Small joinery and furniture shops join boards with dowels. Boring the holes with a hand drill and jig is slow, and the holes wander. These shops need a floor-standing horizontal boring machine that puts two parallel holes at a time into the edge or end of a board. One person stands at it with both hands free to guide the board. The air is dusty, and settings change several times a day.

The customer has a 220 V, 60 Hz single-phase circuit fused at 15 A, and shop air at 6.2 bar. The bits are standard 9.5 mm dowel drills, 70 mm long with a 10 x 27 mm shank. Drives must be catalogue items with standard mountings, so that any dealer can replace them.

We expect to sell 300 machines a year. We are a general machine builder with turning, milling, grinding, sheet metal, welding and painting in house. Outside suppliers offer iron, steel and light-alloy castings, forgings, stampings, extrusions, plastic and rubber mouldings, tube bending, gear cutting, heat treatment and plating.

| Need | Target or limit |
|---|---|
| Hole depth | 35 mm |
| Spacing of the two holes | any from 25 to 80 mm |
| Boards, bored on their middle | 18 to 50 mm thick |
| Angled ends | 45° each way |
| Force on the two bits together | at least 450 N |
| Force holding the board down | at least 1,600 N |
| Gap that closes under power where hands work | 6 mm at most |
| Pace | 10 boards a minute |
| Current | 12 A running |
| Length, without any loose control | 1,100 mm |
| Mass | 190 kg |
| Works cost | US$2,400 |

The designer's answer:

## What the board feels

The bits push the board away from the machine. Nothing stands behind it, so friction must hold it. With 0.2 between wood and metal, on the top and bottom faces, holding force F resists 0.4 F. This links the two force targets.

Ten boards a minute leaves 6 s each. A hand lever would take one hand off the board, so air does the feeding and clamping, from a pedal.

| Cylinder at 6.2 bar | Force | Verdict |
|---|---|---|
| Feed, bore 32 | 499 N at the piston, about 350 N at the bits | too weak |
| Feed, bore 40 | 779 N at the piston, about 550 N at the bits | chosen |
| Clamp, bore 50 | 1,217 N less 80 N for its spring; holds 455 N | board slips |
| Clamp, bore 63 | 1,933 N less 80 N; holds about 740 N | chosen |

The force at the bits is an estimate: the cylinder's seals, its throttled exhaust, the guides and the bellows take the rest.

## Which part moves

Either the board or the spindle can feed. A moving table would carry long boards with it, so motor and head move on a carriage and the board lies still.

A cylinder behind the motor is the simplest drive. But the motor's cowl retracts to 579 mm behind the stand's front, the closed cylinder takes 215 and its joint 46, and the table reaches 308 forward. That makes 1,148 mm before any mounting, over the limit. The cylinder therefore lies under the bed's deck and pushes the carriage forward through a slot. The machine is 979 mm long over its feet.

The price is a couple: the cylinder pushes 108 mm below the guide rods and the bits react 110 to 118 mm above them at the spacings asked for. Four long bronze bushes take it, about 230 mm apart along the rods. Ball rails would run more easily, but cost more and suffer from dust; bushes under rubber bellows serve the cost aim.

The rods are 28 mm thick and 150 mm apart. With about 40 kg on the carriage they sag 0.13 mm; 20 mm rods would sag 0.5 mm.

## Two holes at any spacing

Fixed-centre heads would need one head per spacing. Instead, each bit sits 17.85 mm off the axis of a turret, and the turrets stand 54.6 mm apart. Swinging them gives 54.6 ± 35.7, or 18.9 to 90.3 mm.

A double gear on each turret's axis drives the bit, so the bit's pinion rolls round it as the turret swings. The ratios 26:52 and 34:17 return the motor's speed, and two meshes return its direction.

Swinging also lifts the bits. At 25 mm spacing they stand at 883 mm, so an 18 mm board needs the table at 874. The table travels from 787 to 876.

A 15 A circuit allows 12 A continuously: a 1.5 kW, 3,450 rpm motor with 4.1 N·m. If one bit takes all of it, its 17-tooth pinion sees 690 N, or about 340 MPa at the tooth root (module 0.7, 9.5 mm of common face). That calls for case-hardened steel.

The motor has standard feet and a standard face. The head clamps on a nose bolted to that face, which saves a belt and a separate spindle housing.

## Closing the clamp's force in one casting

The clamp hangs on the front of a column and the table slides on the same column, so the force never reaches the stand. The bits pass through a window between them. There, 1,933 N acts 79 mm from the section's centroid: 153 N·m on two ribbed legs (I about 200,000 mm⁴), or about 11 MPa in tension. Iron carries that easily, and one casting gives window, ribs and dovetail way.

The table hangs from an M12 screw in a bronze nut. The load pulls the screw, so it cannot buckle, and the thread holds its own setting. At the top setting, 136 mm of dovetail is still engaged.

The clamp bracket is bolted through two slots, and its pad screws along the piston rod, to follow the board's thickness. A clear shield surrounds the pad.

## One pedal, clamp first

One five-port valve feeds both cylinders. The clamp fills freely; the feed's exhaust is throttled, so the clamp should land first. This saves a sequence valve but depends on the setting. If that is wrong, the bits meet a loose board, so the feed needs the valve after all.

## A light stand

A closed cast pedestal with 8 mm walls weighs about 70 kg, against about 33 kg for folded sheet. It would bring the machine to about 200 kg, over the limit. The stand is bolted from laser-cut panels, which need no tooling.

## Materials and processes at 300 a year

Patterns pay at this volume; dies don't.

| Pieces | Material | Process, and what it asks |
|---|---|---|
| Stand, bed sides, deck | S235 sheet and plate | laser and brake; corner reliefs at the bends |
| Bed end plates | S235, 15.88 mm | laser, weld; rod seats bored in line afterwards |
| Column, carriage, slide, table, nose | grey iron | sand cast; draft, machining stock |
| Clamp bracket, leading block, stop seat | ductile iron | sand cast; the bracket bends at about 50 MPa every cycle |
| Head case and neck, gauge head | aluminium A356 | sand cast; a light head to lift off |
| Guide rods | C45 | turned, induction hardened, ground, chromed |
| Bushes, height nut | bronze CuSn12 | turned; milled |
| Gears, studs, bit spindles | 16MnCr5 | turned, gears hobbed, case-hardened, seats ground |
| Turrets, chucks, drive spindle | C45 | turned; turrets and drive spindle also milled |
| Bellows | CR rubber | moulded round a core |
| Shield, window plate | polycarbonate | laser-cut; shield bent hot, plate countersunk |

Bought: motor, air cylinders with ISO 15552 fronts, floating joint, foot, sequence and solenoid valves, switch, no-volt release, overload breaker, bearings, seals, fittings, bits and fasteners.

## Order of assembly

1. Bolt the stand together. Weld, bore and paint the bed.
2. Press the bushes into the carriage, fit the bellows, lower it in and push the rods through from the front.
3. Fit the feed cylinder, depth stop, column and switch; hoist the unit onto the stand.
4. Fit the height nut, screw, slide, gib and table.
5. Fit the motor with its nose, then the head, built separately.
6. Add guard, clamp, shield, miter gauge, pedal and hoses; pack the window plates and their screws.

## Check against the brief

The model that follows still lacks the sequence valve, the solenoid valve, the no-volt release and the pad's sprung guard, whose sizes, places, hoses and wiring have to be worked out; all of them protect the operator and hold up its release.

| Target | Verdict |
|---|---|
| Depth 35 mm | met: 38 mm past the window plate, to the bit's point; 35 mm to its lips |
| Spacing 25 to 80 mm | met: 18.9 to 90.3 mm |
| Boards 18 to 50 mm | met at 25 to 80 mm spacing; at 18.9 and 90.3 mm the bits stand higher and a board must be 34 mm thick |
| 45° each way | met: 60° |
| 450 N on the bits | to be tested; estimate 550 N |
| 1,600 N holding | to be tested: 1,850 N by the sum, 1,660 N if the seals take a tenth |
| 6 mm gap | open: kept only with the pad set 2 to 4 mm above the board; a wider setting lets a finger in until the pad has the guard described below |
| 10 boards a minute | to be tested: 73 mm of feed at 50 mm/s takes 1.5 s; the clamp's lift up to 2 s |
| 12 A | not shown: the motor alone is put at 12 A, and the solenoid valve and no-volt release add theirs; the motor's rated current must leave room for them |
| Catalogue drives | met for the motor and feed cylinder; open for the clamp: its mounting and rod thread are standard, its 5 mm stroke is not. It needs a catalogue number, or a standard 25 mm cylinder limited to 5 mm |
| Length 1,100 mm | met: 979 mm |
| Mass 190 kg | met: 163 kg |
| Cost | not costed: suppliers' quotes and shop times must be added up before release; served by bronze bushes, sheet stand, sand castings and the face-mounted head |

The gap sets the clamp's stroke and its pad. With the bits hanging straight down and the bracket fully down, the shield clears the gauge's fence by less than 1 mm over an 18 mm board, so the bracket cannot go lower. A 41 mm pad, even 28 mm along a lengthened rod thread, would hang about 40 mm above that board. A stroke to close that gap would let fingers in and, without a board, bring the pad down to the bits' height. So the pad is 100 mm long, and the cylinder has the standard 32 mm thread and 5 mm of stroke. Screwed 6 mm along its rod, the pad hangs 3 mm above the board. Set 2 to 4 mm above an 18 mm board, it stops 3 to 1 mm below its top, clear of the bits at 4.25 mm. A pad set higher, or a table with no board on it, lets in a finger, which 5 mm of stroke can still crush. So the pad is set with the air uncoupled, never more than 4 mm above the board, and the pedal is trodden only with a board under the pad. That relies on the operator's care alone, so a sprung guard round the pad, which shuts off the air to clamp and feed unless a board is within 4 mm, has to be worked out before release.

The stop switch cuts the motor but not the air, and the motor can restart after a power cut. It needs a no-volt release and, wired to it, a solenoid valve that vents the feed's forward push but not the clamp, which must hold the board while the bits run down. With the motor off, the pedal then moves only the clamp. Each new setting must be tried that way: a pad more than 5 mm above the board never reaches it, yet its pressure opens the feed's sequence valve. 
With the window open, a board would have to reach past one side of its 188 mm to find the column's face; one narrower than about 110 mm could not do so in front of both bits. A 3 mm polycarbonate plate, 240 x 128 mm, therefore closes the window, held on the face by two sunk M5 x 12 screws, and the board bears on it. Its lower edge is at 850 mm, 1 mm above the slide's highest place, and a 50 mm board needs the table no lower than that. At each new spacing the bits bore through a fresh plate, which may be 3 mm plywood, into clamped scrap, and the motor must not run without it. Ten plates and their screws are packed with the machine; the model has only the tapped holes for them. How long a new spacing takes to set, several times a day, has still to be timed.

The plate also places the motor. With the motor's face 11 mm behind the carriage's front, the chucks would come 31 mm through the column's face, and the retracted bits would stand only 1.7 mm behind it. The motor sits 33 mm farther back, with the carriage's oilers ahead of its feet. The chucks stay behind the plate, the bits reach 38 mm past it and retract 35 mm behind the column's face, and feeding takes 1.5 s. The chucks stop only 1.7 mm short of the plate and the feed cylinder has 4 mm of stroke left, so the depth screw must never be set for more than 38 mm. The stop seat must move 6 mm back, so that its foot halts the carriage there. The spindle guard still reaches 14 mm behind the retracted chucks.

design.py (build123d, millimetres) builds the pieces and their assembly, and ends with product, the parts list, where each made piece names the folder of its shop programs. Its other words: bodies: what moves as one, the first standing still; joins: how the copies of a body hold; joints: a tree, each at 0 in the pose drawn; stops: copies that meet at the end of a range; couples: gears, screws, belts and cables; springs: their two ends; order: each copy with the way it comes from, and how far; show: about six seconds of the product at work; beside: lies by the product; in_place: wound, tied or threaded where it sits; carries: the load of its use; yearly: how many are made in a year; spec: the ratings, loads, sizes and flows of such a product; drives: what moves each axis; tools: tool points with their payload; harnesses: wires and cables with their ends, holds and runs, cut to length. Part 1 of 5:

FILE: design.py
"""Pneumatic horizontal wood boring machine. The table is at the front (-x), the motor at the rear; -y is the operator's right."""

from math import acos, cos, degrees, radians, sin, tan

from build123d import *


FRONT, REAR, RIGHT, LEFT, UP, DOWN = (-1, 0, 0), (1, 0, 0), (0, -1, 0), (0, 1, 0), (0, 0, 1), (0, 0, -1)
ORIGIN, BOTH = (0, 0, 0), (-1, 1)

# Fasteners, by thread
PITCH = {4: 0.7, 5: 0.8, 6: 1, 8: 1.25, 10: 1.5, 12: 1.75, 14: 2}
CLEAR = {4: 4.5, 5: 5.5, 6: 6.6, 8: 9, 10: 11, 14: 14.5}
FLATS = {5: 8, 8: 13, 10: 16, 11: 14, 12: 18, 14: 21, 16: 20, 22: 26}
BOLT_HEAD = {8: 5.3, 10: 6.4}
CAP_HEAD = {5: (8.5, 4), 6: (10, 5), 8: (13, 6)}
PAN_HEAD = {4: (8, 3.1), 5: (9.5, 3.7)}
NUT_H = {5: 4.7, 8: 6.8, 10: 8.4, 11: 3, 12: 6, 14: 12.8, 16: 5, 22: 4}
WASHER = {5: (5.3, 10, 1), 8: (8.4, 16, 1.6)}
WIDE_WASHER = {6: (6.4, 18, 1.6), 8: (8.4, 24, 2), 10: (10.5, 30, 2.5)}
LOCK_WASHER = (8.2, 14.8, 2)
G14, G38, PORT_DEPTH = 13.16, 16.66, 12.5
SINK_M6, SUNK_HEAD, ROD_NUT = (11, 6.5), 2.24, (24, 8)  # a counterbore; diameters across a countersunk head; flats and height of the thin M16
PLAY, SPIGOT_PLAY, PIN_PLAY, PIN_TIGHT, DRAFT = 0.05, 0.2, 0.03, 0.02, 2
RELIEF, CORNER_GAP = 2.5, 0.4  # thicknesses from the outside of a bend; between flanges that meet
EDGE_BREAK, CHAMFER, CUTTER_R, QUENCH_R = 0.5, 1, 9.5, 1
THREAD_RELIEF, WHEEL_RELIEF = (6.3, 2.5), (0.4, 1.1)  # diameter and width for M8; under the diameter and width
DRILL_POINT, TAP_LEAD = 0.3, 2  # diameters that a drill's point is long; pitches drilled under a tap
OUTER_DRAFT, CAST_R, ROOT_R, STOCK, LARGE_STOCK, SPOT_D, SPOT_DEPTH = 1, 3, 2, 2.5, 4, 17, 1.5  # castings; spot faces for M8

# Stand
STAND_L, STAND_W, STAND_H, STAND_T = 620, 380, 608, 3.04
FLANGE_W, FLANGE_LIP, FLANGE_BOLT_Y = 55, 25, 168
PANEL_Z, PANEL_W, PANEL_H, PANEL_R, PANEL_BOLT_Z = 405, STAND_W - 2, 200, 5, (428, 578)
OVAL_W, OVAL_H, OVAL_T, OVAL_Z = 238, 112, 4.76, 501
BRACE_H, BRACE_FOOT, BRACE_T, BRACE_R, BRACE_BOLT_Z = 46, 51, 3.42, 3, 29
SHELF_Z, SHELF_L, SHELF_W, SHELF_SIDE_H, SHELF_LIP_H = 143, STAND_L - 2 * FLANGE_LIP - 2, STAND_W - 2 * STAND_T, 30, 28
SHELF_BOLT_X, SHELF_BOLT_Z = (-253, 0, 253), 127
BED_BOLT_X = (-250, 250)

# Bed; heights are from its underside
BED_L, BED_W, BED_T, DECK_H, DECK_T, END_H, END_T = 618, 286, 3.42, 120, 7.94, 184, 15.88
BED_SIDE_H, BED_FOOT, BED_FOOT_R, OPENING_R = DECK_H - DECK_T, (STAND_W - BED_W) / 2, 12, 5
ACCESS_X, ACCESS_H, ACCESS_D = 425, 50, 50
HOSE_HOLE, HOSE_HOLE_D, CORD_HOLE, CORD_HOLE_D = (16, -128), 12, (308, 120), 18
ROD_Y, ROD_H, ROD_END_D, ROD_CENTRE_D = 75, 157, 20, 6
ROD_D, ROD_SHOULDER, COLLAR_D, COLLAR_L = 28, BED_L - 1, 44, 16  # the collars take up the rods' end play in the welded bed
DECK_Z, ROD_Z = STAND_H + DECK_H, STAND_H + ROD_H

# Carriage, at the forward end of its stroke
STROKE = 76
CARRIAGE_X, CARRIAGE_L, CARRIAGE_W, CARRIAGE_H, CARRIAGE_Z = 170, 262, 198, 65, 803
CARRIAGE_DECK, CARRIAGE_END, CARRIAGE_BAY_W, MOTOR_TAP = 14, 10, 102, 14  # the rear motor bolts end above the bushes
BUSH_D, BUSH_L, BUSH_COLLAR_D, BUSH_COLLAR_L = 36, 45, 40, 14
BUSH_TIGHT, BUSH_BORE = 0.06, ROD_D + 0.1  # the bore closes by 0.05 as it is pressed in
OIL_GROOVE_D, OIL_GROOVE_W, OIL_GROOVE_Z = ROD_D + 2, 4, (-30, -5)
OILER_X, OILER_D, OILER_L, OILER_SEAT_D, OIL_WAY_D = 65, 6, 7, 5.9, 4  # DIN 3410 F 6, over each rod ahead of the motor's feet
BELLOWS_L, BELLOWS_D, BELLOWS_ROOT_D, BELLOWS_WALL = CARRIAGE_X, 52, 37, 1
SLEEVE_L, SLEEVE_D, FOLDS, FOLD_PITCH, FOLD_GAP = 58, 44, 12, 9, 0.5  # folded flat it is 92 long; the carriage leaves it 94
BEAD_GROOVE_D, BEAD_Z, LIP_GROOVE_D, LIP_GROOVE_W = BUSH_COLLAR_D - 2, (3, 6), ROD_D - 2, 5  # the cuff's bead snaps into the bush, the lip into the rod
CUFF_WALL, LIP_T, RUBBER_GRIP, VENT_D, VENT_Z = 1.5, 4, 1, 4, 40
CUFF_D, BEAD_D, LIP_D = (d - RUBBER_GRIP for d in (BUSH_COLLAR_D, BEAD_GROOVE_D, LIP_GROOVE_D))
LIP_GROOVE_X = [x - LIP_GROOVE_W / 2 for x in (LIP_T / 2, BED_L - COLLAR_L - LIP_T / 2)]

# Feed cylinder and its links
FEED_H, FEED_BOLTS = 49, (98, 57)
FEED_FLANGE_W, FEED_FLANGE_H, FEED_FLANGE_T, FEED_FLANGE_R, FEED_SPIGOT_D = 120, 78, 12.7, 6, 35
FEED_BORE, FEED_CAP, FEED_CAP_L, FEED_L, FEED_SQUARE, FEED_ROD_D, FEED_PISTON_L = 40, 52, 30, 185, 38, 16, 45  # ISO 15552, 40 x 80
FEED_ROD_OUT, FEED_THREAD_L, JOINT_L, JOINT_STUD_L, LEVER_L, LEVER_STUD_L, NUT_GAP = 30, 24, 46, 22, 28, 36, 8
FEED_ROD_PITCH, LEVER_FLATS, LEVER_THREAD_L, LEVER_TAP = 1.25, 19.05, 22, 17
LEAD_TOP, LEAD_FLANGE, LEAD_LEG, LEAD_ROOT, LEAD_FORK, LEAD_BOLTS, LEAD_TAP = 765, (54, 80, 12), (20, 36), (28, 40), 20, (32, 58), 14
DECK_SLOT = (LEAD_LEG[0] + STROKE + 14, LEAD_LEG[1] + 8)
FEED_Z, FEED_X = STAND_H + FEED_H, BED_L - FEED_FLANGE_T
FEED_SHOULDER_X = FEED_X - FEED_L - FEED_ROD_OUT - STROKE
JOINT_X = FEED_SHOULDER_X - NUT_GAP
LEVER_X = JOINT_X - JOINT_L - NUT_GAP
LEAD_X, LEAD_DROP = LEVER_X - LEVER_L - LEAD_LEG[0] / 2, LEAD_TOP - FEED_Z

# Depth stop
SEAT_X, SEAT_BASE, SEAT_POST, SEAT_BOLT_Y, SEAT_FACE_H, STOP_H = CARRIAGE_X - 10, (40, 80, 12), (20, 30, 46), 28, 18, 32
STOP_L, STOP_THREAD_L, STOP_HEAD_D, STOP_HEAD_L, STOP_PITCH = 118, 115.5, 25, 16, 1.25

# Column; heights are from its foot
COLUMN_T, COLUMN_H, COLUMN_SHOULDER, CAST_SHOULDER, SHOULDER_R, COLUMN_TOP_W = 35, 599, 422, 412, 40, 174
POCKET_DEPTH, RIM, CROSS_RIB, POCKET_TOP = 23, 8, (423, 436), 588
WINDOW_W, WINDOW_SILL, WINDOW_TOP, WINDOW_R = 188, 190, 361, 15
PLATE_T, PLATE_SCREW_Y, PLATE_SCREW_Z = 3, 112, 914  # the plate that closes the window is a wearing part, packed with the machine
SLOT_Y, SLOT_TRAVEL, SLOT_BAR_W, GROOVE_W, GROOVE_DEPTH = 29, 130, 31, 10, 4
WINDOW_RIM, HAUNCH_Y, POCKET_R = 10, (82, 91), CAST_R + 1.5  # the window's rims lean inward to meet the cross rib
LEAN_RIB_Y, LEAN_RIB_SUNK, LEAN_RIB_W, LEAN_RIB_FOOT = (83, 64), (1, 14), (6.6, 5.2), 14  # at its lower and upper end; at its root and crest
MIDDLE_POCKETS, FOOT_POCKET_Y, FOOT_POCKET_H = ((64, (46, 104)), (100, (144, END_H - RIM))), (42, 108), (38, 136)
KNOB_RECESS = 64, 24, 15, 8  # width, height, depth, corners
COLUMN_BOLT_Y, COLUMN_BOLT_H, COLUMN_PIN_H, COLUMN_SINK = 122, (23, 160), 8, (15, 14)
COLUMN_FACE = -END_T - COLUMN_T

# Dovetail way, slide and height screw
WAY_PAD_W, WAY_PAD_T, WAY_H, WAY_ROOT_W, WAY_DEPTH, WAY_CHANNEL_W = 144, 3, 167, 82, 16, 50  # the dovetail lies inside the slide
FLANK = tan(radians(30))
SLIDE_W, SLIDE_T, SLIDE_H, SLIDE_SHELF, SLIDE_SHELF_T, SLIDE_RIB_T = 138, 36, 210, 110, 14, 12
SLIDE_CHANNEL_W, SLIDE_CHANNEL_DEPTH, GIB_SPOT_D, GIB_SPOT_Y = 48, 26, 22, SLIDE_W / 2 - 2
GIB_T, GIB_L, GIB_SEAT_Y, GIB_SEAT_D, GIB_SCREW_H, WAY_GAP, WAY_PLAY = 6.2, 200, 50, 8.2, (22, 74, 126), 0.5, 3 * PLAY  # the top screw stays on the way
GIB_W = GIB_T / cos(radians(30))
BLOCK_T, BLOCK_W, BLOCK_H, BLOCK_BOLT_Y, BLOCK_TAP = 27, 46, 24, 15, 13
LEDGE, LEDGE_R = 3, 5  # nut and thrust block are let in, and bear the clamp's force on ledges
LIFT_D, LIFT_PITCH, LIFT_OFFSET, LIFT_COLLAR_D, LIFT_COLLAR_L, THRUST_H = 12, 1.75, 14, 22, 10, 57
LIFT_SHANK_D, LIFT_FLAT, LIFT_TAP, OIL_HOLE_H = 19.05, 5, 13, 160
KNOB_D, KNOB_L, KNOB_BEVEL, KNOB_HUB_D, KNOB_HUB_L, KNOB_Z = 57, 17, 2, 24, 10, 577
TABLE_DOWN, TABLE_UP = 57, 32

# Table and miter gauge
TABLE_X, TABLE_Z, TABLE_L, TABLE_W, TABLE_T = -183, 844, 250, 400, 48
TABLE_DECK, TABLE_PAD_T, TABLE_PAD_W, TABLE_PAD_L, TABLE_BOLT_X, TABLE_BOLT_Y, TABLE_TAP = 16, 27, 170, 115, (-55, -92), 45, 17
WAY_RELIEF_L, WAY_RELIEF_W, WAY_RELIEF_DECK = 13, 114, 10  # the lowered table passes over the way's top
MITER_W, MITER_DEPTH = 25.4, 9.5
GAUGE_Y, GAUGE_R, GAUGE_T, GAUGE_SLOT_R, GAUGE_SWING, BAR_L, BAR_TAP_Y = -113, 87, 12, 63, 60, 215, 105
FENCE_T, FENCE_H, FENCE_TOP_W, FENCE_NOTCH_X, FENCE_NOTCH = 23, 44, 120, 48, (7, 11)
GAUGE_PIN_D, GAUGE_PIN_DEPTH, STOP_LUG_ANGLES, STOP_LUG_R, STOP_LUG_W, STOP_LUG_H = 6, 14, (233, 278, 323), 93, 6, 7  # lugs for square and 45 degrees each way
GAUGE_WEB_T, GAUGE_RIM_W, SCALE_R, SCALE_ARC, SCALE_T = 9.5, 14, (74.5, 85), 128, 0.76
TICK_W, TICK_DEPTH, TICK_R, TICKS = 0.3, 0.3, 84.5, ((1, 3.5), (5, 5), (15, 7))  # degrees apart and length
HANDLE_L, HANDLE_D, HANDLE_FOOT_D, HANDLE_STUD_L = 72, 28, 22, 24
WAY_X = COLUMN_FACE - WAY_PAD_T
SLIDE_X, SLIDE_Z = WAY_X - PLAY, TABLE_Z - TABLE_PAD_T - SLIDE_H
LIFT_X, THRUST_Z = WAY_X - LIFT_OFFSET, SLIDE_Z + THRUST_H
LIFT_COLLAR_Z = THRUST_Z + BLOCK_H / 2 + PLAY
LIFT_NUT_Z = THRUST_Z + BLOCK_H + LIFT_COLLAR_L + TABLE_UP + PLAY
LIFT_TOP = LIFT_NUT_Z + BLOCK_H / 2 + TABLE_DOWN
THRUST_SEAT = SLIDE_CHANNEL_DEPTH + LEDGE
NUT_OFFSET, THRUST_OFFSET = LIFT_OFFSET + LEDGE, LIFT_X - SLIDE_X + THRUST_SEAT
LIFT_L, LIFT_SHOULDER, LIFT_THREAD_FROM = LIFT_TOP - KNOB_Z, THRUST_Z - BLOCK_H / 2 - KNOB_Z, LIFT_COLLAR_Z + LIFT_COLLAR_L - KNOB_Z
GAUGE_Z = TABLE_Z + PLAY

# Clamp and shield
BRACKET_Z, BRACKET_L, BRACKET_W, BRACKET_H, BRACKET_T, BRACKET_BACK, BRACKET_BOLT_H = 1050, 105, 86, 50, 10, 13, 18
GUSSET_L, BRACKET_BAY_W, BRACKET_BAY_R, CLAMP_REACH, SHIELD_TAP = 55, 76, 7, 66, 10
CLAMP_DOWN, CLAMP_UP, TONGUE_H = 22, 72, 6.5  # the hose lies on the bracket and takes the top of one slot
CLAMP_BORE, CLAMP_BARREL_D, CLAMP_BARREL_L, CLAMP_STROKE = 63, 69, 91, 5
CLAMP_CAP, CLAMP_CAP_L, CLAMP_SQUARE, CLAMP_ROD_D, CLAMP_SPIGOT_D = 75, 28, 56.5, 20, 45  # mounting face of ISO 15552, bore 63
CLAMP_PORT_X, CLAMP_PORT_H, CLAMP_ROD_OUT, CLAMP_THREAD_L = -8, 14, 37, 32  # the shoulder and thread of ISO 15552
PAD_D, PAD_T, PAD_HUB_D, PAD_HUB_L, PAD_PITCH = 57, 16, 30, 76, 1.5
PAD_NECK_D, PAD_NECK_L, PAD_OUT, PAD_TAP = 22, 8, 6, 26  # for thin boards it is screwed so far down the rod, and its nut locks it
PAD_L = PAD_T + PAD_HUB_L + PAD_NECK_L
SHIELD_W, SHIELD_H, SHIELD_T, SHIELD_Z, SHIELD_GAP, SHIELD_SCREW_Y = 258, 152, 4, 933, 2, 18
ARM_X, ARM_W, ARM_H, ARM_T, ARM_SCREW_DROP = -35, 24, 27, 3.04, 15
CLAMP_X, CLAMP_Z = COLUMN_FACE - CLAMP_REACH, BRACKET_Z + BRACKET_T
CLAMP_TOP_Z = CLAMP_Z + CLAMP_CAP_L + CLAMP_BARREL_L
CLAMP_SHOULDER_Z = CLAMP_Z - CLAMP_ROD_OUT
PAD_Z = CLAMP_SHOULDER_Z - ROD_NUT[1]

# Spindle guard
GUARD_Z, GUARD_L, GUARD_H, GUARD_T, GUARD_LAP, GUARD_SCREW_X, GUARD_SCREW_Z = 985, 110, 187, 1.52, 27, -14, (822, 960)
GUARD_GAP, GUARD_R = 0.5, 3

# Motor, IEC 90L with feet and face (B34); lengths are from the shaft's shoulder
MOTOR_X, MOTOR_AXIS_H, MOTOR_BOLT_X, MOTOR_BOLT_Y, MOTOR_FOOT_T = 214, 90, (56, 181), 70, 9
SHAFT_D, SHAFT_L, KEYWAY_W, KEYWAY_DEPTH, MOTOR_JOURNAL_R = 24, 50, 8, 4, 12.5
MOTOR_FACE_D, MOTOR_CIRCLE, MOTOR_FACE_TAP, MOTOR_SPIGOT_D, MOTOR_SPIGOT_L = 140, 115, 14, 95, 3  # IEC 90 B14
KEY_H, KEY_L, HUB_KEYWAY_DEPTH = 7, 40, 3.3  # DIN 6885
BARREL_R, FIN_R, FIN_T, FIN_X, FIN_FIRST, FIN_PITCH, FINS = 80, 92, 2.8, (30, 208), 10.5, 8.25, 13  # in degrees from the top; on each side
LUG_ANGLES, LUG_R, LUG_W, LUG_X, LUG_RIB_W, LUG_SEAM = (0, 120, 240), 90, 14, 6, 10, (25.5, 26)
COWL_R, COWL_X, COWL_FLAT, COWL_SCREW_X, COWL_SCREW_ANGLE, GRILLE_R = 96, (212, 285), 88, 221, 6, (29.5, 43, 57)
CAPACITOR_X, CAPACITOR_R, CAPACITOR_AT, CAPACITOR_ANGLE, CAPACITOR_SEAT, CAPACITOR_SCREW_X = (76, 192), 25, 106, -33, 93, (69, 199)
TERMINAL_X, TERMINAL_Y, TERMINAL_W, TERMINAL_LID_W, TERMINAL_SCREW_Z = 122, (104, 143), 96, 78, -28
OUTLET_AT, OUTLET_ANGLE, OUTLET_D, OUTLET_L = (TERMINAL_X, 112, -34), 205, 18, 16
AXIS_Z = CARRIAGE_Z + MOTOR_AXIS_H

# Spindle nose and two-spindle head
NOSE_D, NOSE_L, NOSE_SEAT_L = 47, 76, 44
NOSE_BORE, NOSE_FLANGE_T, NOSE_ROOT_R, NOSE_ANGLES, NOSE_RECESS = 38, 10, 10, (45, 135, 225, 315), MOTOR_SPIGOT_L + 0.5
ARBOR_D, ARBOR_L, ARBOR_BORE_L, ARBOR_SCREWS, TANG_D, TANG_W, TANG_L, TANG_ROOT_R = 36, 56, 47, (14, 32), 24, 8, 14, 0.8
RUN_OUT_D, RUN_OUT_Z = KEYWAY_W + 0.5, ARBOR_BORE_L - 4.5  # the hole in which the blind keyway ends
NECK_D, NECK_L, NECK_GRIP, NECK_PLATE_T, NECK_BORE, NECK_BOSS_L, PINCH_R, PINCH_W, PINCH_L, SLIT_W = 60, 68, 30, 14, 36, 18, 35, 24, 24, 2
CASE_W, CASE_H, CASE_R, PLUG_SEAT, PLUG_BACK = 116, 64, 12, 30, 25
CASE_L, CASE_WALL, CASE_FRONT, CASE_BOLTS, CASE_TAP = 73, 6, 10, (48, 100), 14
TURRET_D, TURRET_L, SCALLOP_R, SCALLOP_ANGLE, SCALLOP_D, SCALLOP_DEPTH, SCALLOP_RUN_OUT = 54, 28, 33, 62, 32, 20, 7.94
TURRET_SPIGOT_D, TURRET_SPIGOT_L = 50, 30  # it reaches into the case, so that a spindle's bearings stand 36 apart
MODULE, INPUT_TEETH, WHEEL_TEETH, PINION_TEETH, SPINDLE_TEETH, FACE_W, BACKLASH = 0.7, 26, 52, 34, 17, 10, 0.05
BEARING, NEEDLE, THRUST, SUPPORT_WASHER = (20, 42, 12), (8, 12, 10), (8, 16, 5), (10, 16, 1.2)  # 6004, HK0810, F8-16M, DIN 988 SS
CUP_SEAT_D, CUP_INSET, SEAT_LEAD_IN, SPACER_D, SPACER_BORE = NEEDLE[1] - PIN_TIGHT, 0.5, 0.25, NEEDLE[1] - 2 * PLAY, 9  # drawn cups sit in 12 N6
LIP_SEAL, LIP_SEAL_GRIP, THRUST_ROOM_D, THRUST_ROOM_L = (12, 16, 3), 0.4, THRUST[1] + PIN_PLAY, 11  # G 12 x 16 x 3 shuts the thrust bearing in with the grease
O_RING, O_RING_GROOVE_D, O_RING_GROOVE_W = (49.5, 1.5), 52.2, 2  # bore and cord
END_PLAY, TANG_PLAY = 0.25, 0.3  # at each thrust washer; across the tang
GEAR_WASHER, PINION_WASHER = (8.1, 18, 1), (8.1, 14, 1)
SHAFT_CLIP, BORE_CLIP = (19, 24.2, 1.2), (37, 44.5, 1.75)  # DIN 471 20, DIN 472 42
SOCKET_D, SOCKET_L, INPUT_L, INPUT_SEAT_D, INPUT_NECK_D, INPUT_FACE_W, CLUSTER_HUB_D = 26, 21, 69, BEARING[0] + 0.012, 14, FACE_W + 2, 19
STUD_FOOT_L, STUD_COLLAR_L, STUD_FLATS, STUD_THREAD_L = 20, 4, 12.7, 11
PILOT_D, PILOT_L, PILOT_PLAY = 10, 7, 0.02  # a stud's ground pilot sets the gears' centre distance
CHUCK_D, CHUCK_L, CHUCK_KNURL_L, BIT_D, BIT_L, CHUCK_SCREW_Z, BIT_FLAT = 15.5, 53, 14, 10, 70, 43, 4
CHUCK_NECK_L, CHUCK_SEAT_D, CHUCK_SEAT_L, CHUCK_PIN, CHUCK_PIN_Z = 5.5, NEEDLE[0] - 0.015, 18, (3, 14), 11  # pressed on the spindle and cross-pinned
BIT_SHANK_L = 27
CHUCK_DRILL_D, CHUCK_FLOOR, CHUCK_WEB_BORE = BIT_D - 0.2, CHUCK_L - BIT_SHANK_L - 1, 4  # room under the reamer, and for a drift
BIT_CUT_D, BIT_FLUTE_L, BIT_FLUTE_R, BIT_WEB, BIT_TWIST, BIT_POINT, BIT_SPUR = 9.5, 42, 3.2, 2, 280, 3, 1.2
TURRET_Y, THROW = MODULE * (INPUT_TEETH + WHEEL_TEETH) / 2, MODULE * (PINION_TEETH + SPINDLE_TEETH) / 2
ARBOR_X = MOTOR_X - SHAFT_L + ARBOR_BORE_L
NECK_X = MOTOR_X - NOSE_L + NECK_GRIP
CASE_X = NECK_X - NECK_L
INPUT_X = ARBOR_X - ARBOR_L - 2
BEARING_X = INPUT_X - SOCKET_L
TURRET_X = CASE_X - CASE_L + TURRET_SPIGOT_L
TURRET_FACE_X = CASE_X - CASE_L - TURRET_L
O_RING_Z, PLUG_Z = CASE_L - CASE_FRONT / 2, CASE_L - PLUG_BACK
CLUSTER_X, PINION_X = CASE_X - STUD_COLLAR_L - GEAR_WASHER[2] - END_PLAY, TURRET_X + PINION_WASHER[2] + END_PLAY
CLUSTER_L = CLUSTER_X - TURRET_X - GEAR_WASHER[2] - END_PLAY
SUPPORT_X = TURRET_FACE_X + THRUST_ROOM_L
CHUCK_X = SUPPORT_X - SUPPORT_WASHER[2] - THRUST[2]
BIT_X, BIT_Z = CHUCK_X - CHUCK_L + BIT_SHANK_L, AXIS_Z - THROW
GEAR_SPACER_L, SPINDLE_SPACER_L = (length - 2 * (NEEDLE[2] + CUP_INSET) for length in (CLUSTER_L, TURRET_X - SUPPORT_X))
CUP_X = TURRET_X - CUP_INSET, SUPPORT_X + CUP_INSET + NEEDLE[2]
NECK_SEAT = NECK_X - BEARING_X, NECK_X - BEARING_X + 2 * BEARING[2]
INPUT_GROOVE, CLUSTER_PINION = SOCKET_L + 2 * BEARING[2], CLUSTER_L - FACE_W - 0.5
INPUT_NECK = INPUT_GROOVE + 3, INPUT_L - INPUT_FACE_W
STUD_L, JOURNAL_L = CASE_L + TURRET_L + STUD_THREAD_L - 2, PINION_X - CHUCK_X

# Switch, in the bed's left side
SWITCH_PLATE_X, SWITCH_H, SWITCH_PLATE, SWITCH_SCREWS, BUTTON_X, BUTTON_TRAVEL = 129, 64, (114, 62, 1.9), ((-48, -17), (48, 17)), -18, 6
SWITCH_PLATE_R, BUTTON_HOLE_D, BUTTON_NOTCH_W, BUTTON_NOTCH_ACROSS = 3, 22.5, 3.2, 24.1  # IEC 60947-5-1, 22 mm
PLUG_D, PLUG_L, CORD_D, COIL_AT, COIL_R, COIL_PITCH, COIL_TURNS = 32, 50, 8.5, (175, 80), 88, 12, 4  # 2.4 m of cord, stowed on the shelf
SWITCH_OPENING, SWITCH_BOX, BOX_WALL, SWITCH_L = (84, 46), (120, 76, 100), 2.5, 20
CONTACTS, CONTACTS_FROM, CONTACTS_TO, CONTACT_TERMINALS = (30, 38), 12, 38, (16, 18)  # across and up; depths behind the plate
BREAKER_X, BREAKER, BREAKER_BUSH_D, BREAKER_BUSH_L, BREAKER_TABS, TAB = 30, (14.5, 29, 26), 11, 8, 18, (6.3, 0.8, 8)  # it is reset beside the stop
BOX_GLAND_X, BOX_GLAND_Y, BOX_GLAND_Z = -36, -78, -14
EARTH_AT, PLATE_EARTH_AT, EARTH_FLANGE_T, EARTH_RINGS, RING_T, EARTH_WASHER = (12, 29), (9, -15), 2, (3, 1), 1, (5.1, 9.2, 1.2)
SWITCH_Z, PLUG_AT = STAND_H + SWITCH_H, (COIL_AT[0] + COIL_R, COIL_AT[1] + COIL_R, SHELF_Z + PLUG_D / 2)

# Foot valve, on the floor
PEDAL_AT, PEDAL_L, PEDAL_WALL, PEDAL_PORT_X, PEDAL_PORT_Z = (-58, 260, 0), 250, 3, (-25, -55), 50
EXHAUST_Y, EXHAUST_Z = 22, 22
HOOD_ROWS = ((0, 95, 88, 14), (-110, 95, 92, 14), (-200, 130, 132, 30), (-PEDAL_L, 135, 135, 30))  # x, width, height, bevel
TREADLE_PIVOT, TREADLE_L, TREADLE_W, TREADLE_SWING = (-95, 0, 42), 140, 72, 8
FLOOR_HOLE_X, FLOOR_HOLE_D, FLOOR_LUG_X, FLOOR_LUG_Y, FLOOR_LUG = -205, 8, -100, 54, (16, 6)  # where the valve may be screwed to the floor

# Push-in fittings for 6 hose
HOSE_D, FITTING_OUT, FITTING_LEG, FITTING_THREAD_L, ELBOW_ANGLE = 6, 20, 22, 9, -63
CLIP_X, CLIP_PITCH, CLIPS, CLIP_H, CLIP_STANDOFF, COUPLING_AT = 150, 125, 4, 18, 8, (260, 260, 7)


# Sketch planes, features and places

def across(x):
    return Plane.YZ.offset(x)


def side(y):
    return Plane.XZ.offset(-y)


def plan(z):
    return Plane.XY.offset(z)


def seat(at, way=UP, spin=0):
    """The place of a piece whose own z points that way."""
    return Plane(at, x_dir=UP if way[0] else REAR, z_dir=way).location * Rot(0, 0, spin)


def step(at, way, length):
    return tuple(a + w * length for a, w in zip(at, way))


def back(way):
    return tuple(-w for w in way)


def polar(r, angle):
    return r * cos(radians(angle)), r * sin(radians(angle))


def radial(angle):
    """The way out from the motor's axis, in degrees from the top toward the right."""
    return 0, -sin(radians(angle)), cos(radians(angle))


def centred(width, middle=0):
    return middle - width / 2, middle + width / 2


def corners(length, width):
    return [(u, v) for u in centred(length) for v in centred(width)]


def oblong(us, vs, r=0):
    return [(us[0], vs[0], r), (us[1], vs[0], r), (us[1], vs[1], r), (us[0], vs[1], r)]


def symmetric(half):
    return [*half, *[(-u, *rest) for u, *rest in reversed(half)]]


def channel(width, height, t):
    """A sheet U with its back on v = 0 and its legs toward -v; the inside radius is one thickness."""
    return symmetric([(width / 2, 0, 2 * t), (width / 2, -height), (width / 2 - t, -height), (width / 2 - t, -t, t)])


def dovetail(mouth, depth):
    return symmetric([(mouth / 2, 0), (mouth / 2 + depth * FLANK, -depth)])


def outline(plane, points):
    """A sketch through corners (u, v) or (u, v, radius)."""
    with BuildSketch(plane) as sketch:
        with BuildLine():
            Polyline(*[p[:2] for p in points], close=True)
        make_face()
        for u, v, r in (p for p in points if len(p) > 2 and p[2]):
            fillet(sketch.vertices().sort_by_distance((u, v, 0))[0], r)
    return sketch.sketch


def slot(plane, u, vs, width):
    """A sketch of a round-ended slot along v, from end to end."""
    with BuildSketch(plane) as sketch, Locations((u, sum(vs) / 2)):
        SlotOverall(vs[1] - vs[0], width, rotation=90)
    return sketch.sketch


def hexagon(z, flats):
    return outline(plan(z), [polar(flats / 2 / cos(radians(30)), a) for a in range(0, 360, 60)])


def teeth(z, count):
    """Involute teeth of 20 degrees, one of them on +x."""
    pitch = MODULE * count / 2
    base, root, tip = pitch * cos(radians(20)), pitch - 1.25 * MODULE, pitch + MODULE
    involute = lambda r: tan(acos(base / r)) - acos(base / r)
    half = lambda r: 90 / count + degrees(involute(pitch) - involute(max(r, base)) - BACKLASH / 2 / pitch)
    with BuildSketch(plan(z)) as sketch:
        with BuildLine():
            for a in (k * 360 / count for k in range(count)):
                for s in BOTH:
                    ThreePointArc(*[polar(r, a + s * half(r)) for r in (max(root, base), pitch, tip)])
                    if root < base:
                        Line(*[polar(r, a + s * half(r)) for r in (root, base)])
                CenterArc((0, 0), tip, a - half(tip), 2 * half(tip))
                CenterArc((0, 0), root, a + half(root), 360 / count - 2 * half(root))
        make_face()
    return sketch.sketch


def block(xs, ys, zs, mode=Mode.ADD):
    with Locations((sum(xs) / 2, sum(ys) / 2, sum(zs) / 2)):
        Box(*(abs(b - a) for a, b in (xs, ys, zs)), mode=mode)


def boss(places, way, d, length, mode=Mode.ADD):
    with Locations(*[seat(at, way) for at in places]):
        Cylinder(d / 2, length, align=(Align.CENTER, Align.CENTER, Align.MIN), mode=mode)


def drill(places, way, d, depth):
    boss(places, way, d, depth, Mode.SUBTRACT)


def cone(places, way, d, length):
    with Locations(*[seat(at, way) for at in places]):
        Cone(d / 2, 0, length, align=(Align.CENTER, Align.CENTER, Align.MIN), mode=Mode.SUBTRACT)


def blind(places, way, d, depth):
    """Holes that end in the drill's point."""
    drill(places, way, d, depth)
    cone([step(at, way, depth) for at in places], way, d, DRILL_POINT * d)


def core_d(d, pitch=None):
    return round(d - (pitch or PITCH[d]) + 0.01, 1)


def tap(places, way, d, depth, pitch=None):
    """Blind threads, with the drilled hole under them."""
    blind(places, way, core_d(d, pitch), depth + TAP_LEAD * (pitch or PITCH[d]))
    drill(places, way, d, depth)


def countersink(places, way, d, bevel=EDGE_BREAK):
    cone(places, way, d + 2 * bevel, d / 2 + bevel)


def bore(d, start, end, bevel=0):
    drill([(0, 0, start)], UP, d, end - start)
    if bevel:
        countersink([(0, 0, start)], UP, d, bevel)
        countersink([(0, 0, end)], DOWN, d, bevel)


def turn(profile, mode=Mode.ADD):
    """Revolves corners (radius, z) about z."""
    revolve(outline(Plane.XZ, profile), Axis.Z, mode=mode)


def shaft(start, *steps, bevel=EDGE_BREAK):
    """Steps (diameter, end) along z, with both ends chamfered."""
    starts = [start, *[end for _, end in steps]]
    profile = [(d / 2, z) for (d, end), begin in zip(steps, starts) for z in (begin, end)]
    (r0, z0), (r1, z1) = profile[0], profile[-1]
    turn([(0, z0), (r0 - bevel, z0), (r0, z0 + bevel), *profile[1:-1], (r1, z1 - bevel), (r1 - bevel, z1), (0, z1)])


def groove(d, start, width):
    turn(oblong((d / 2, d), (start, start + width)), Mode.SUBTRACT)


def waist(d, start, end):
    """A run-out for the hob, rounded so that it doesn't crack in the quench."""
    turn(oblong((d / 2, 2 * d), (start, end), QUENCH_R), Mode.SUBTRACT)


def drafted(plane, points, length, taper=OUTER_DRAFT, r=0, mode=Mode.ADD):
    """A cast form that narrows away from the plane; r rounds its far edges."""
    parting = plane if length > 0 else -plane
    pull = Axis(parting.origin, parting.z_dir)
    with BuildPart() as form:
        extrude(outline(plane, points), abs(length), dir=pull.direction)
        draft(form.faces().filter_by(pull, reverse=True), parting, taper)
        if r:
            fillet(form.faces().sort_by(pull)[-1].edges(), r)
    add(form.part, mode=mode)


def pocket(plane, points, depth):
    drafted(plane, points, depth, DRAFT, CAST_R, Mode.SUBTRACT)


def blend(builder, plane, r=CAST_R):
    """Fillets the roots of what stands on the face in that plane."""
    fillet([edge for face in builder.faces().filter_by(plane) if plane.contains(face.center()) for wire in face.inner_wires() for edge in wire.edges()], r)


def blend_at(builder, places, r=ROOT_R):
    """Fillets the edge next to each place."""
    edges = builder.edges()
    fillet([edges.sort_by_distance(at)[0] for at in places], r)


def face_off(at, way):
    """Machines away all that lies beyond that place."""
    split(bisect_by=Plane(at, z_dir=way), keep=Keep.BOTTOM)


def prism(plane, points, length, mode=Mode.ADD):
    extrude(outline(plane, points), length, dir=plane.z_dir, mode=mode)


# Stand

def make_side_panel():
    t, relief, half, inset = STAND_T, RELIEF * STAND_T, STAND_L / 2, STAND_W / 2 - FLANGE_BOLT_Y
    upright = [(half, 0, 2 * t), (half, -FLANGE_W, 2 * t), (half - FLANGE_LIP, -FLANGE_W), (half - FLANGE_LIP, t - FLANGE_W), (half - t, t - FLANGE_W, t), (half - t, -t, t)]
    with BuildPart() as panel:
        prism(plan(0), symmetric(upright), STAND_H - t - CORNER_GAP)
        block(centred(STAND_L), (-relief, 0), (STAND_H - relief, STAND_H), Mode.SUBTRACT)
        prism(across(relief - half), [(0, 0), (0, STAND_H, 2 * t), (-FLANGE_W, STAND_H), (-FLANGE_W, STAND_H - t), (-t, STAND_H - t, t), (-t, 0)], STAND_L - 2 * relief)
        block(centred(STAND_L), (-FLANGE_W, -relief), (STAND_H - t, STAND_H))  # the top flange caps the uprights
        drill([(-STAND_L / 2, -inset, z) for z in (BRACE_BOLT_Z, *PANEL_BOLT_Z)], REAR, CLEAR[8], STAND_L)
        drill([(x, 0, SHELF_BOLT_Z) for x in SHELF_BOLT_X], RIGHT, CLEAR[8], t)
        drill([(x, -inset, STAND_H) for x in BED_BOLT_X], DOWN, CLEAR[8], t)
    return panel.part


def make_shelf():
    side_l, lip_w = (size - 2 * RELIEF * STAND_T for size in (SHELF_L, SHELF_W))
    with BuildPart() as shelf:
        prism(across(-side_l / 2), channel(SHELF_W, SHELF_SIDE_H, STAND_T), side_l)
        prism(side(lip_w / 2), channel(SHELF_L, SHELF_LIP_H, STAND_T), lip_w)
        drill([(x, SHELF_W / 2, SHELF_BOLT_Z - SHELF_Z) for x in SHELF_BOLT_X], RIGHT, CLEAR[8], SHELF_W)
    return shelf.part


def make_brace():
    t = BRACE_T
    with BuildPart() as brace:
        prism(side(STAND_W / 2), [(0, BRACE_H), (0, 0, 2 * t), (BRACE_FOOT, 0), (BRACE_FOOT, t), (t, t, t), (t, BRACE_H)], STAND_W)
        fillet(brace.edges().filter_by(Axis.Z).group_by(Axis.X)[-1], BRACE_R)
        drill([(0, s * FLANGE_BOLT_Y, BRACE_BOLT_Z) for s in BOTH], REAR, CLEAR[8], t)
    return brace.part


def make_front_panel():
    with BuildPart() as panel:
        prism(across(-STAND_T), oblong(centred(PANEL_W), (0, PANEL_H), PANEL_R), STAND_T)
        drill([(0, s * FLANGE_BOLT_Y, z - PANEL_Z) for s in BOTH for z in PANEL_BOLT_Z], FRONT, CLEAR[8], STAND_T)
    return panel.part


def make_oval_plate():
    with BuildPart() as plate:
        with BuildSketch():
            Ellipse(OVAL_W / 2, OVAL_H / 2)
        extrude(amount=OVAL_T)
    return plate.part


# Bed

def bed_side(hand):
    t, foot, height = BED_T, BED_FOOT, BED_SIDE_H
    with BuildPart() as wall:
        prism(across(0), [(hand * y, *rest) for y, *rest in [(-t, height), (-t, 0, 2 * t), (foot, 0), (foot, t), (0, t, t), (0, height)]], BED_L)
        fillet(wall.edges().filter_by(Axis.Z).group_by(Axis((0, 0, 0), (0, hand, 0)))[-1], BED_FOOT_R)
        drill([(STAND_L / 2 + x, hand * (FLANGE_BOLT_Y - BED_W / 2), 0) for x in BED_BOLT_X], UP, CLEAR[8], t)
    return wall.part


def make_right_bed_side():
    with BuildPart() as wall:
        add(bed_side(-1))
        drill([(ACCESS_X, 0, ACCESS_H)], LEFT, ACCESS_D, BED_T)
    return wall.part


def make_left_bed_side():
    with BuildPart() as wall:
        add(bed_side(1))
        prism(side(0), oblong(centred(SWITCH_OPENING[0], SWITCH_PLATE_X), centred(SWITCH_OPENING[1], SWITCH_H), OPENING_R), BED_T, Mode.SUBTRACT)
        drill([(SWITCH_PLATE_X + x, 0, SWITCH_H + z) for x, z in SWITCH_SCREWS], RIGHT, CLEAR[4], BED_T)
    return wall.part


def make_deck():
    with BuildPart() as deck:
        block((0, BED_L), centred(BED_W), (-DECK_T, 0))
        prism(plan(-DECK_T), oblong(centred(DECK_SLOT[0], LEAD_X + STROKE / 2), centred(DECK_SLOT[1]), OPENING_R), DECK_T, Mode.SUBTRACT)
        drill([(SEAT_X - SEAT_BASE[0] / 2, s * SEAT_BOLT_Y, 0) for s in BOTH], DOWN, 8, DECK_T)
        drill([(*HOSE_HOLE, 0)], DOWN, HOSE_HOLE_D, DECK_T)
        drill([(*CORD_HOLE, 0)], DOWN, CORD_HOLE_D, DECK_T)
    return deck.part


def make_front_plate():
    with BuildPart() as plate:
        block((-END_T, 0), centred(BED_W), (0, END_H))
        drill([(0, s * ROD_Y, ROD_H) for s in BOTH], FRONT, ROD_D, END_T)
        drill(column_bolts(0), FRONT, 8, END_T)
        drill(column_pins, FRONT, 8 - PIN_TIGHT, END_T)
    return plate.part


def make_rear_plate():
    with BuildPart() as plate:
        block((0, END_T), centred(BED_W), (0, END_H))
        drill([(0, s * ROD_Y, ROD_H) for s in BOTH], REAR, ROD_END_D, END_T)
        drill([(0, y, FEED_H + z) for y, z in corners(*FEED_BOLTS)], REAR, CLEAR[8], END_T)
    return plate.part


# Carriage and feed

def make_guide_rod():
    with BuildPart() as rod:
        shaft(-END_T, (ROD_D - PLAY, ROD_SHOULDER), (ROD_END_D - PLAY, BED_L + END_T), bevel=CHAMFER)
        for z in LIP_GROOVE_X:
            groove(LIP_GROOVE_D, z, LIP_GROOVE_W)
        for z, way in ((-END_T, UP), (BED_L + END_T, DOWN)):
            cone([(0, 0, z)], way, ROD_CENTRE_D, ROD_CENTRE_D / 2 / tan(radians(30)))
    return rod.part


def set_collar(bore_d, d, length, screw):
    with BuildPart() as collar:
        shaft(0, (d, length))
        bore(bore_d, 0, length, EDGE_BREAK)
        drill([(0, 0, length / 2)], REAR, screw, d / 2)
    return collar.part


def make_rod_collar():
    return set_collar(ROD_D, COLLAR_D, COLLAR_L, 6)


motor_holes = [(MOTOR_X - CARRIAGE_X + x, s * MOTOR_BOLT_Y, 0) for x in MOTOR_BOLT_X for s in BOTH]  # IEC 90L base
oiler_seats = [(OILER_X, s * ROD_Y, 0) for s in BOTH]
lead_pad = centred(LEAD_FLANGE[0] + 6, LEAD_X - CARRIAGE_X), centred(LEAD_FLANGE[1] + 6)
lead_holes = [(LEAD_X - CARRIAGE_X + x, y, LEAD_TOP - CARRIAGE_Z) for x, y in corners(*LEAD_BOLTS)]


def bush_seats(x):
    return [(x, s * ROD_Y, ROD_Z - CARRIAGE_Z) for s in BOTH]


def carriage_casting():
    rear, pad = CARRIAGE_L - CARRIAGE_END, LEAD_TOP - STOCK - CARRIAGE_Z
    with BuildPart() as casting:
        for z in (STOCK, -CARRIAGE_H):  # the mould parts under the deck
            drafted(plan(-CARRIAGE_DECK), oblong((-LARGE_STOCK, CARRIAGE_L + LARGE_STOCK), centred(CARRIAGE_W), 2), z + CARRIAGE_DECK)
        pocket(plan(-CARRIAGE_H), oblong((CARRIAGE_END, rear), centred(CARRIAGE_BAY_W), 10), CARRIAGE_H + pad)
        pocket(plan(pad), oblong((lead_pad[0][1] - CAST_R, rear - 5), centred(CARRIAGE_BAY_W - 10), 6), -CARRIAGE_DECK - pad)
    return casting.part


def make_carriage():
    with BuildPart() as carriage:
        add(carriage_casting())
        face_off(ORIGIN, UP)
        for x, way in ((0, FRONT), (CARRIAGE_L, REAR)):
            face_off((x, 0, 0), way)
            countersink(bush_seats(x), back(way), BUSH_D)
        prism(plan(LEAD_TOP - STOCK - CARRIAGE_Z), oblong((lead_pad[0][0], CARRIAGE_L / 2), lead_pad[1], CUTTER_R), STOCK, Mode.SUBTRACT)
        drill(bush_seats(0), REAR, BUSH_D, CARRIAGE_L)  # holds oil between the bushes
        blind(oiler_seats, DOWN, OILER_SEAT_D, OILER_L)
        drill(oiler_seats, DOWN, OIL_WAY_D, CARRIAGE_Z - ROD_Z)
        tap(motor_holes, DOWN, 8, MOTOR_TAP)
        tap(lead_holes, UP, 8, LEAD_TAP)
    return carriage.part


def make_guide_bush():
    with BuildPart() as bush:
        shaft(-BUSH_L, (BUSH_D + BUSH_TIGHT, 0), (BUSH_COLLAR_D, BUSH_COLLAR_L), bevel=CHAMFER)
        groove(BEAD_GROOVE_D, BEAD_Z[0], BEAD_Z[1] - BEAD_Z[0])
        bore(BUSH_BORE, -BUSH_L, BUSH_COLLAR_L, EDGE_BREAK)
        for z in OIL_GROOVE_Z:
            bore(OIL_GROOVE_D, z, z + OIL_GROOVE_W)
    return bush.part


def bellows_profile():
    """Its outside and its inside, each from the cuff to the lip."""
    t, cuff, sleeve, end = BELLOWS_WALL, CUFF_D / 2, SLEEVE_D / 2, SLEEVE_L + FOLDS * FOLD_PITCH

    def folds(crest, root, crest_w, root_w):
        middles = [SLEEVE_L + (k + 0.5) * FOLD_PITCH for k in range(FOLDS)]
        return [(r, z) for middle in middles for r, zs in ((crest, centred(crest_w, middle)), (root, centred(root_w, middle + FOLD_PITCH / 2))) for z in zs][:-2]

    outside = folds(BELLOWS_D / 2, BELLOWS_ROOT_D / 2, FOLD_GAP + 2 * t, FOLD_GAP)
    inside = folds(BELLOWS_D / 2 - t, BELLOWS_ROOT_D / 2 - t, FOLD_GAP, FOLD_GAP + 2 * t)
    flare = BUSH_COLLAR_L, BUSH_COLLAR_L + 2 * CUFF_WALL
    bead = [(cuff, BEAD_Z[0]), (BEAD_D / 2, BEAD_Z[0] + SPIGOT_PLAY), (BEAD_D / 2, BEAD_Z[1] - SPIGOT_PLAY), (cuff, BEAD_Z[1])]
    return (
        [(cuff + CUFF_WALL, 0), (cuff + CUFF_WALL, flare[0]), (sleeve, flare[1]), (sleeve, SLEEVE_L + t), *outside, (sleeve, end - t), (sleeve, BELLOWS_L)],
        [(cuff, 0), *bead, (cuff, flare[0]), (sleeve - t, flare[1]), (sleeve - t, SLEEVE_L + 2 * t), *inside,
         (sleeve - t, end - 2 * t), (sleeve - t, BELLOWS_L - LIP_T), (LIP_D / 2, BELLOWS_L - LIP_T), (LIP_D / 2, BELLOWS_L)],
    )


def make_bellows():
    outside, inside = bellows_profile()
    with BuildPart() as bellows:
        turn([*outside, *reversed(inside)])
        drill([(0, 0, VENT_Z)], FRONT, VENT_D, SLEEVE_D)  # it breathes through its underside
    return bellows.part

def leading_block_casting():
    root = -LEAD_FLANGE[2] - SPOT_DEPTH
    with BuildPart() as casting:
        drafted(plan(STOCK), oblong(centred(LEAD_FLANGE[0]), centred(LEAD_FLANGE[1]), 6), root - STOCK)
        drafted(plan(root), oblong(*map(centred, LEAD_ROOT), 5), -LEAD_DROP - LEAD_FORK - root, r=2)
        blend(casting, plan(root))
    return casting.part


def make_leading_block():
    seats = [(x, y, -LEAD_FLANGE[2]) for x, y in corners(*LEAD_BOLTS)]
    with BuildPart() as lead:
        add(leading_block_casting())
        face_off(ORIGIN, UP)
        drill(seats, UP, CLEAR[8], LEAD_FLANGE[2])
        drill(seats, DOWN, SPOT_D, SPOT_DEPTH + CAST_R)
        for s in BOTH:
            block((s * LEAD_LEG[0] / 2, s * LEAD_ROOT[0]), centred(LEAD_ROOT[1]), centred(2 * LEAD_FORK, -LEAD_DROP), Mode.SUBTRACT)
        drill([(-LEAD_LEG[0] / 2, 0, -LEAD_DROP)], REAR, CLEAR[14], LEAD_LEG[0])
        block(centred(LEAD_LEG[0]), centred(CLEAR[14]), (-LEAD_DROP - LEAD_FORK, -LEAD_DROP), Mode.SUBTRACT)  # a fork, so that the cylinder drops out
    return lead.part


def make_joint_lever():
    with BuildPart() as lever:
        extrude(hexagon(0, LEVER_FLATS), LEVER_L)
        shaft(LEVER_L - 1, (14, LEVER_L + LEVER_STUD_L), bevel=CHAMFER)
        tap([(0, 0, 0)], UP, 12, LEVER_TAP, FEED_ROD_PITCH)
    return lever.part


def make_cylinder_flange():
    with BuildPart() as flange:
        prism(plan(0), oblong(centred(FEED_FLANGE_H), centred(FEED_FLANGE_W), FEED_FLANGE_R), FEED_FLANGE_T)
        drill([(z, y, 0) for y, z in corners(*FEED_BOLTS)], UP, 8, FEED_FLANGE_T)
        screws = [(x, y, 0) for x, y in corners(FEED_SQUARE, FEED_SQUARE)]  # ISO mounting 40
        drill(screws, UP, CLEAR[6], FEED_FLANGE_T)
        drill(screws, UP, *SINK_M6)
        bore(FEED_SPIGOT_D + SPIGOT_PLAY, 0, FEED_FLANGE_T)
    return flange.part


def stop_seat_casting():
    root = SEAT_BASE[2] + SPOT_DEPTH
    with BuildPart() as casting:
        drafted(plan(-STOCK), oblong((-SEAT_BASE[0], CAST_R + 1), centred(SEAT_BASE[1]), 5), root + STOCK)
        drafted(plan(root), oblong((-SEAT_POST[0] - STOCK, 0), centred(SEAT_POST[1]), 4), SEAT_POST[2] - root, r=CAST_R)
        blend(casting, plan(root))
    return casting.part


def make_stop_seat():
    seats = [(-SEAT_BASE[0] / 2, s * SEAT_BOLT_Y, SEAT_BASE[2]) for s in BOTH]
    with BuildPart() as stop:
        add(stop_seat_casting())
        face_off(ORIGIN, DOWN)
        block((-SEAT_BASE[0], -SEAT_POST[0]), centred(SEAT_POST[1]), (SEAT_FACE_H, SEAT_POST[2]), Mode.SUBTRACT)
        drill(seats, DOWN, CLEAR[8], SEAT_BASE[2])
        drill(seats, UP, SPOT_D, SPOT_DEPTH)
        drill([(0, 0, STOP_H)], FRONT, 10, SEAT_POST[0])  # M10 x 1.25
    return stop.part


def make_depth_screw():  # knurled head
    with BuildPart() as screw:
        shaft(0, (10, STOP_L), (STOP_HEAD_D, STOP_L + STOP_HEAD_L), bevel=CHAMFER)
    return screw.part


# Column, slide and table

def column_edge(z):
    """Half the width of the column's tapered top."""
    return BED_W / 2 - (BED_W - COLUMN_TOP_W) / 2 * (z - COLUMN_SHOULDER) / (COLUMN_H - COLUMN_SHOULDER)


def column_bolts(x):
    return [(x, s * COLUMN_BOLT_Y, z) for s in BOTH for z in COLUMN_BOLT_H]


def guard_taps(s):
    return [(GUARD_SCREW_X, s * BED_W / 2, z - STAND_H) for z in GUARD_SCREW_Z]


way_face = -COLUMN_T - WAY_PAD_T
column_side = [(BED_W / 2, -1), (BED_W / 2, COLUMN_SHOULDER, SHOULDER_R), (COLUMN_TOP_W / 2, COLUMN_H)]
column_pins = [(0, s * COLUMN_BOLT_Y, COLUMN_PIN_H) for s in BOTH]
plate_taps = [(-COLUMN_T, s * PLATE_SCREW_Y, PLATE_SCREW_Z - STAND_H) for s in BOTH]
knob_recess = oblong(centred(KNOB_RECESS[0]), centred(2 * KNOB_RECESS[1]), KNOB_RECESS[3])
height_nut_taps = [(way_face + LEDGE, s * BLOCK_BOLT_Y, LIFT_NUT_Z - STAND_H) for s in BOTH]
nut_pocket_ends, nut_relief_ends = (centred(BLOCK_H + WAY_GAP + more, LIFT_NUT_Z - STAND_H + WAY_GAP / 2) for more in (0, 2 * LEDGE_R))
nut_pocket, ledge_relief_ys = oblong(centred(SLIDE_CHANNEL_W), nut_pocket_ends, LEDGE_R), centred(SLIDE_CHANNEL_W - 2 * LEDGE_R)
slot_ends = centred(SLOT_TRAVEL + 10, BRACKET_Z + BRACKET_BOLT_H - STAND_H - CLAMP_DOWN + SLOT_TRAVEL / 2)
groove_ends = WINDOW_TOP - GROOVE_W, BRACKET_Z + BRACKET_H + CLAMP_UP - STAND_H
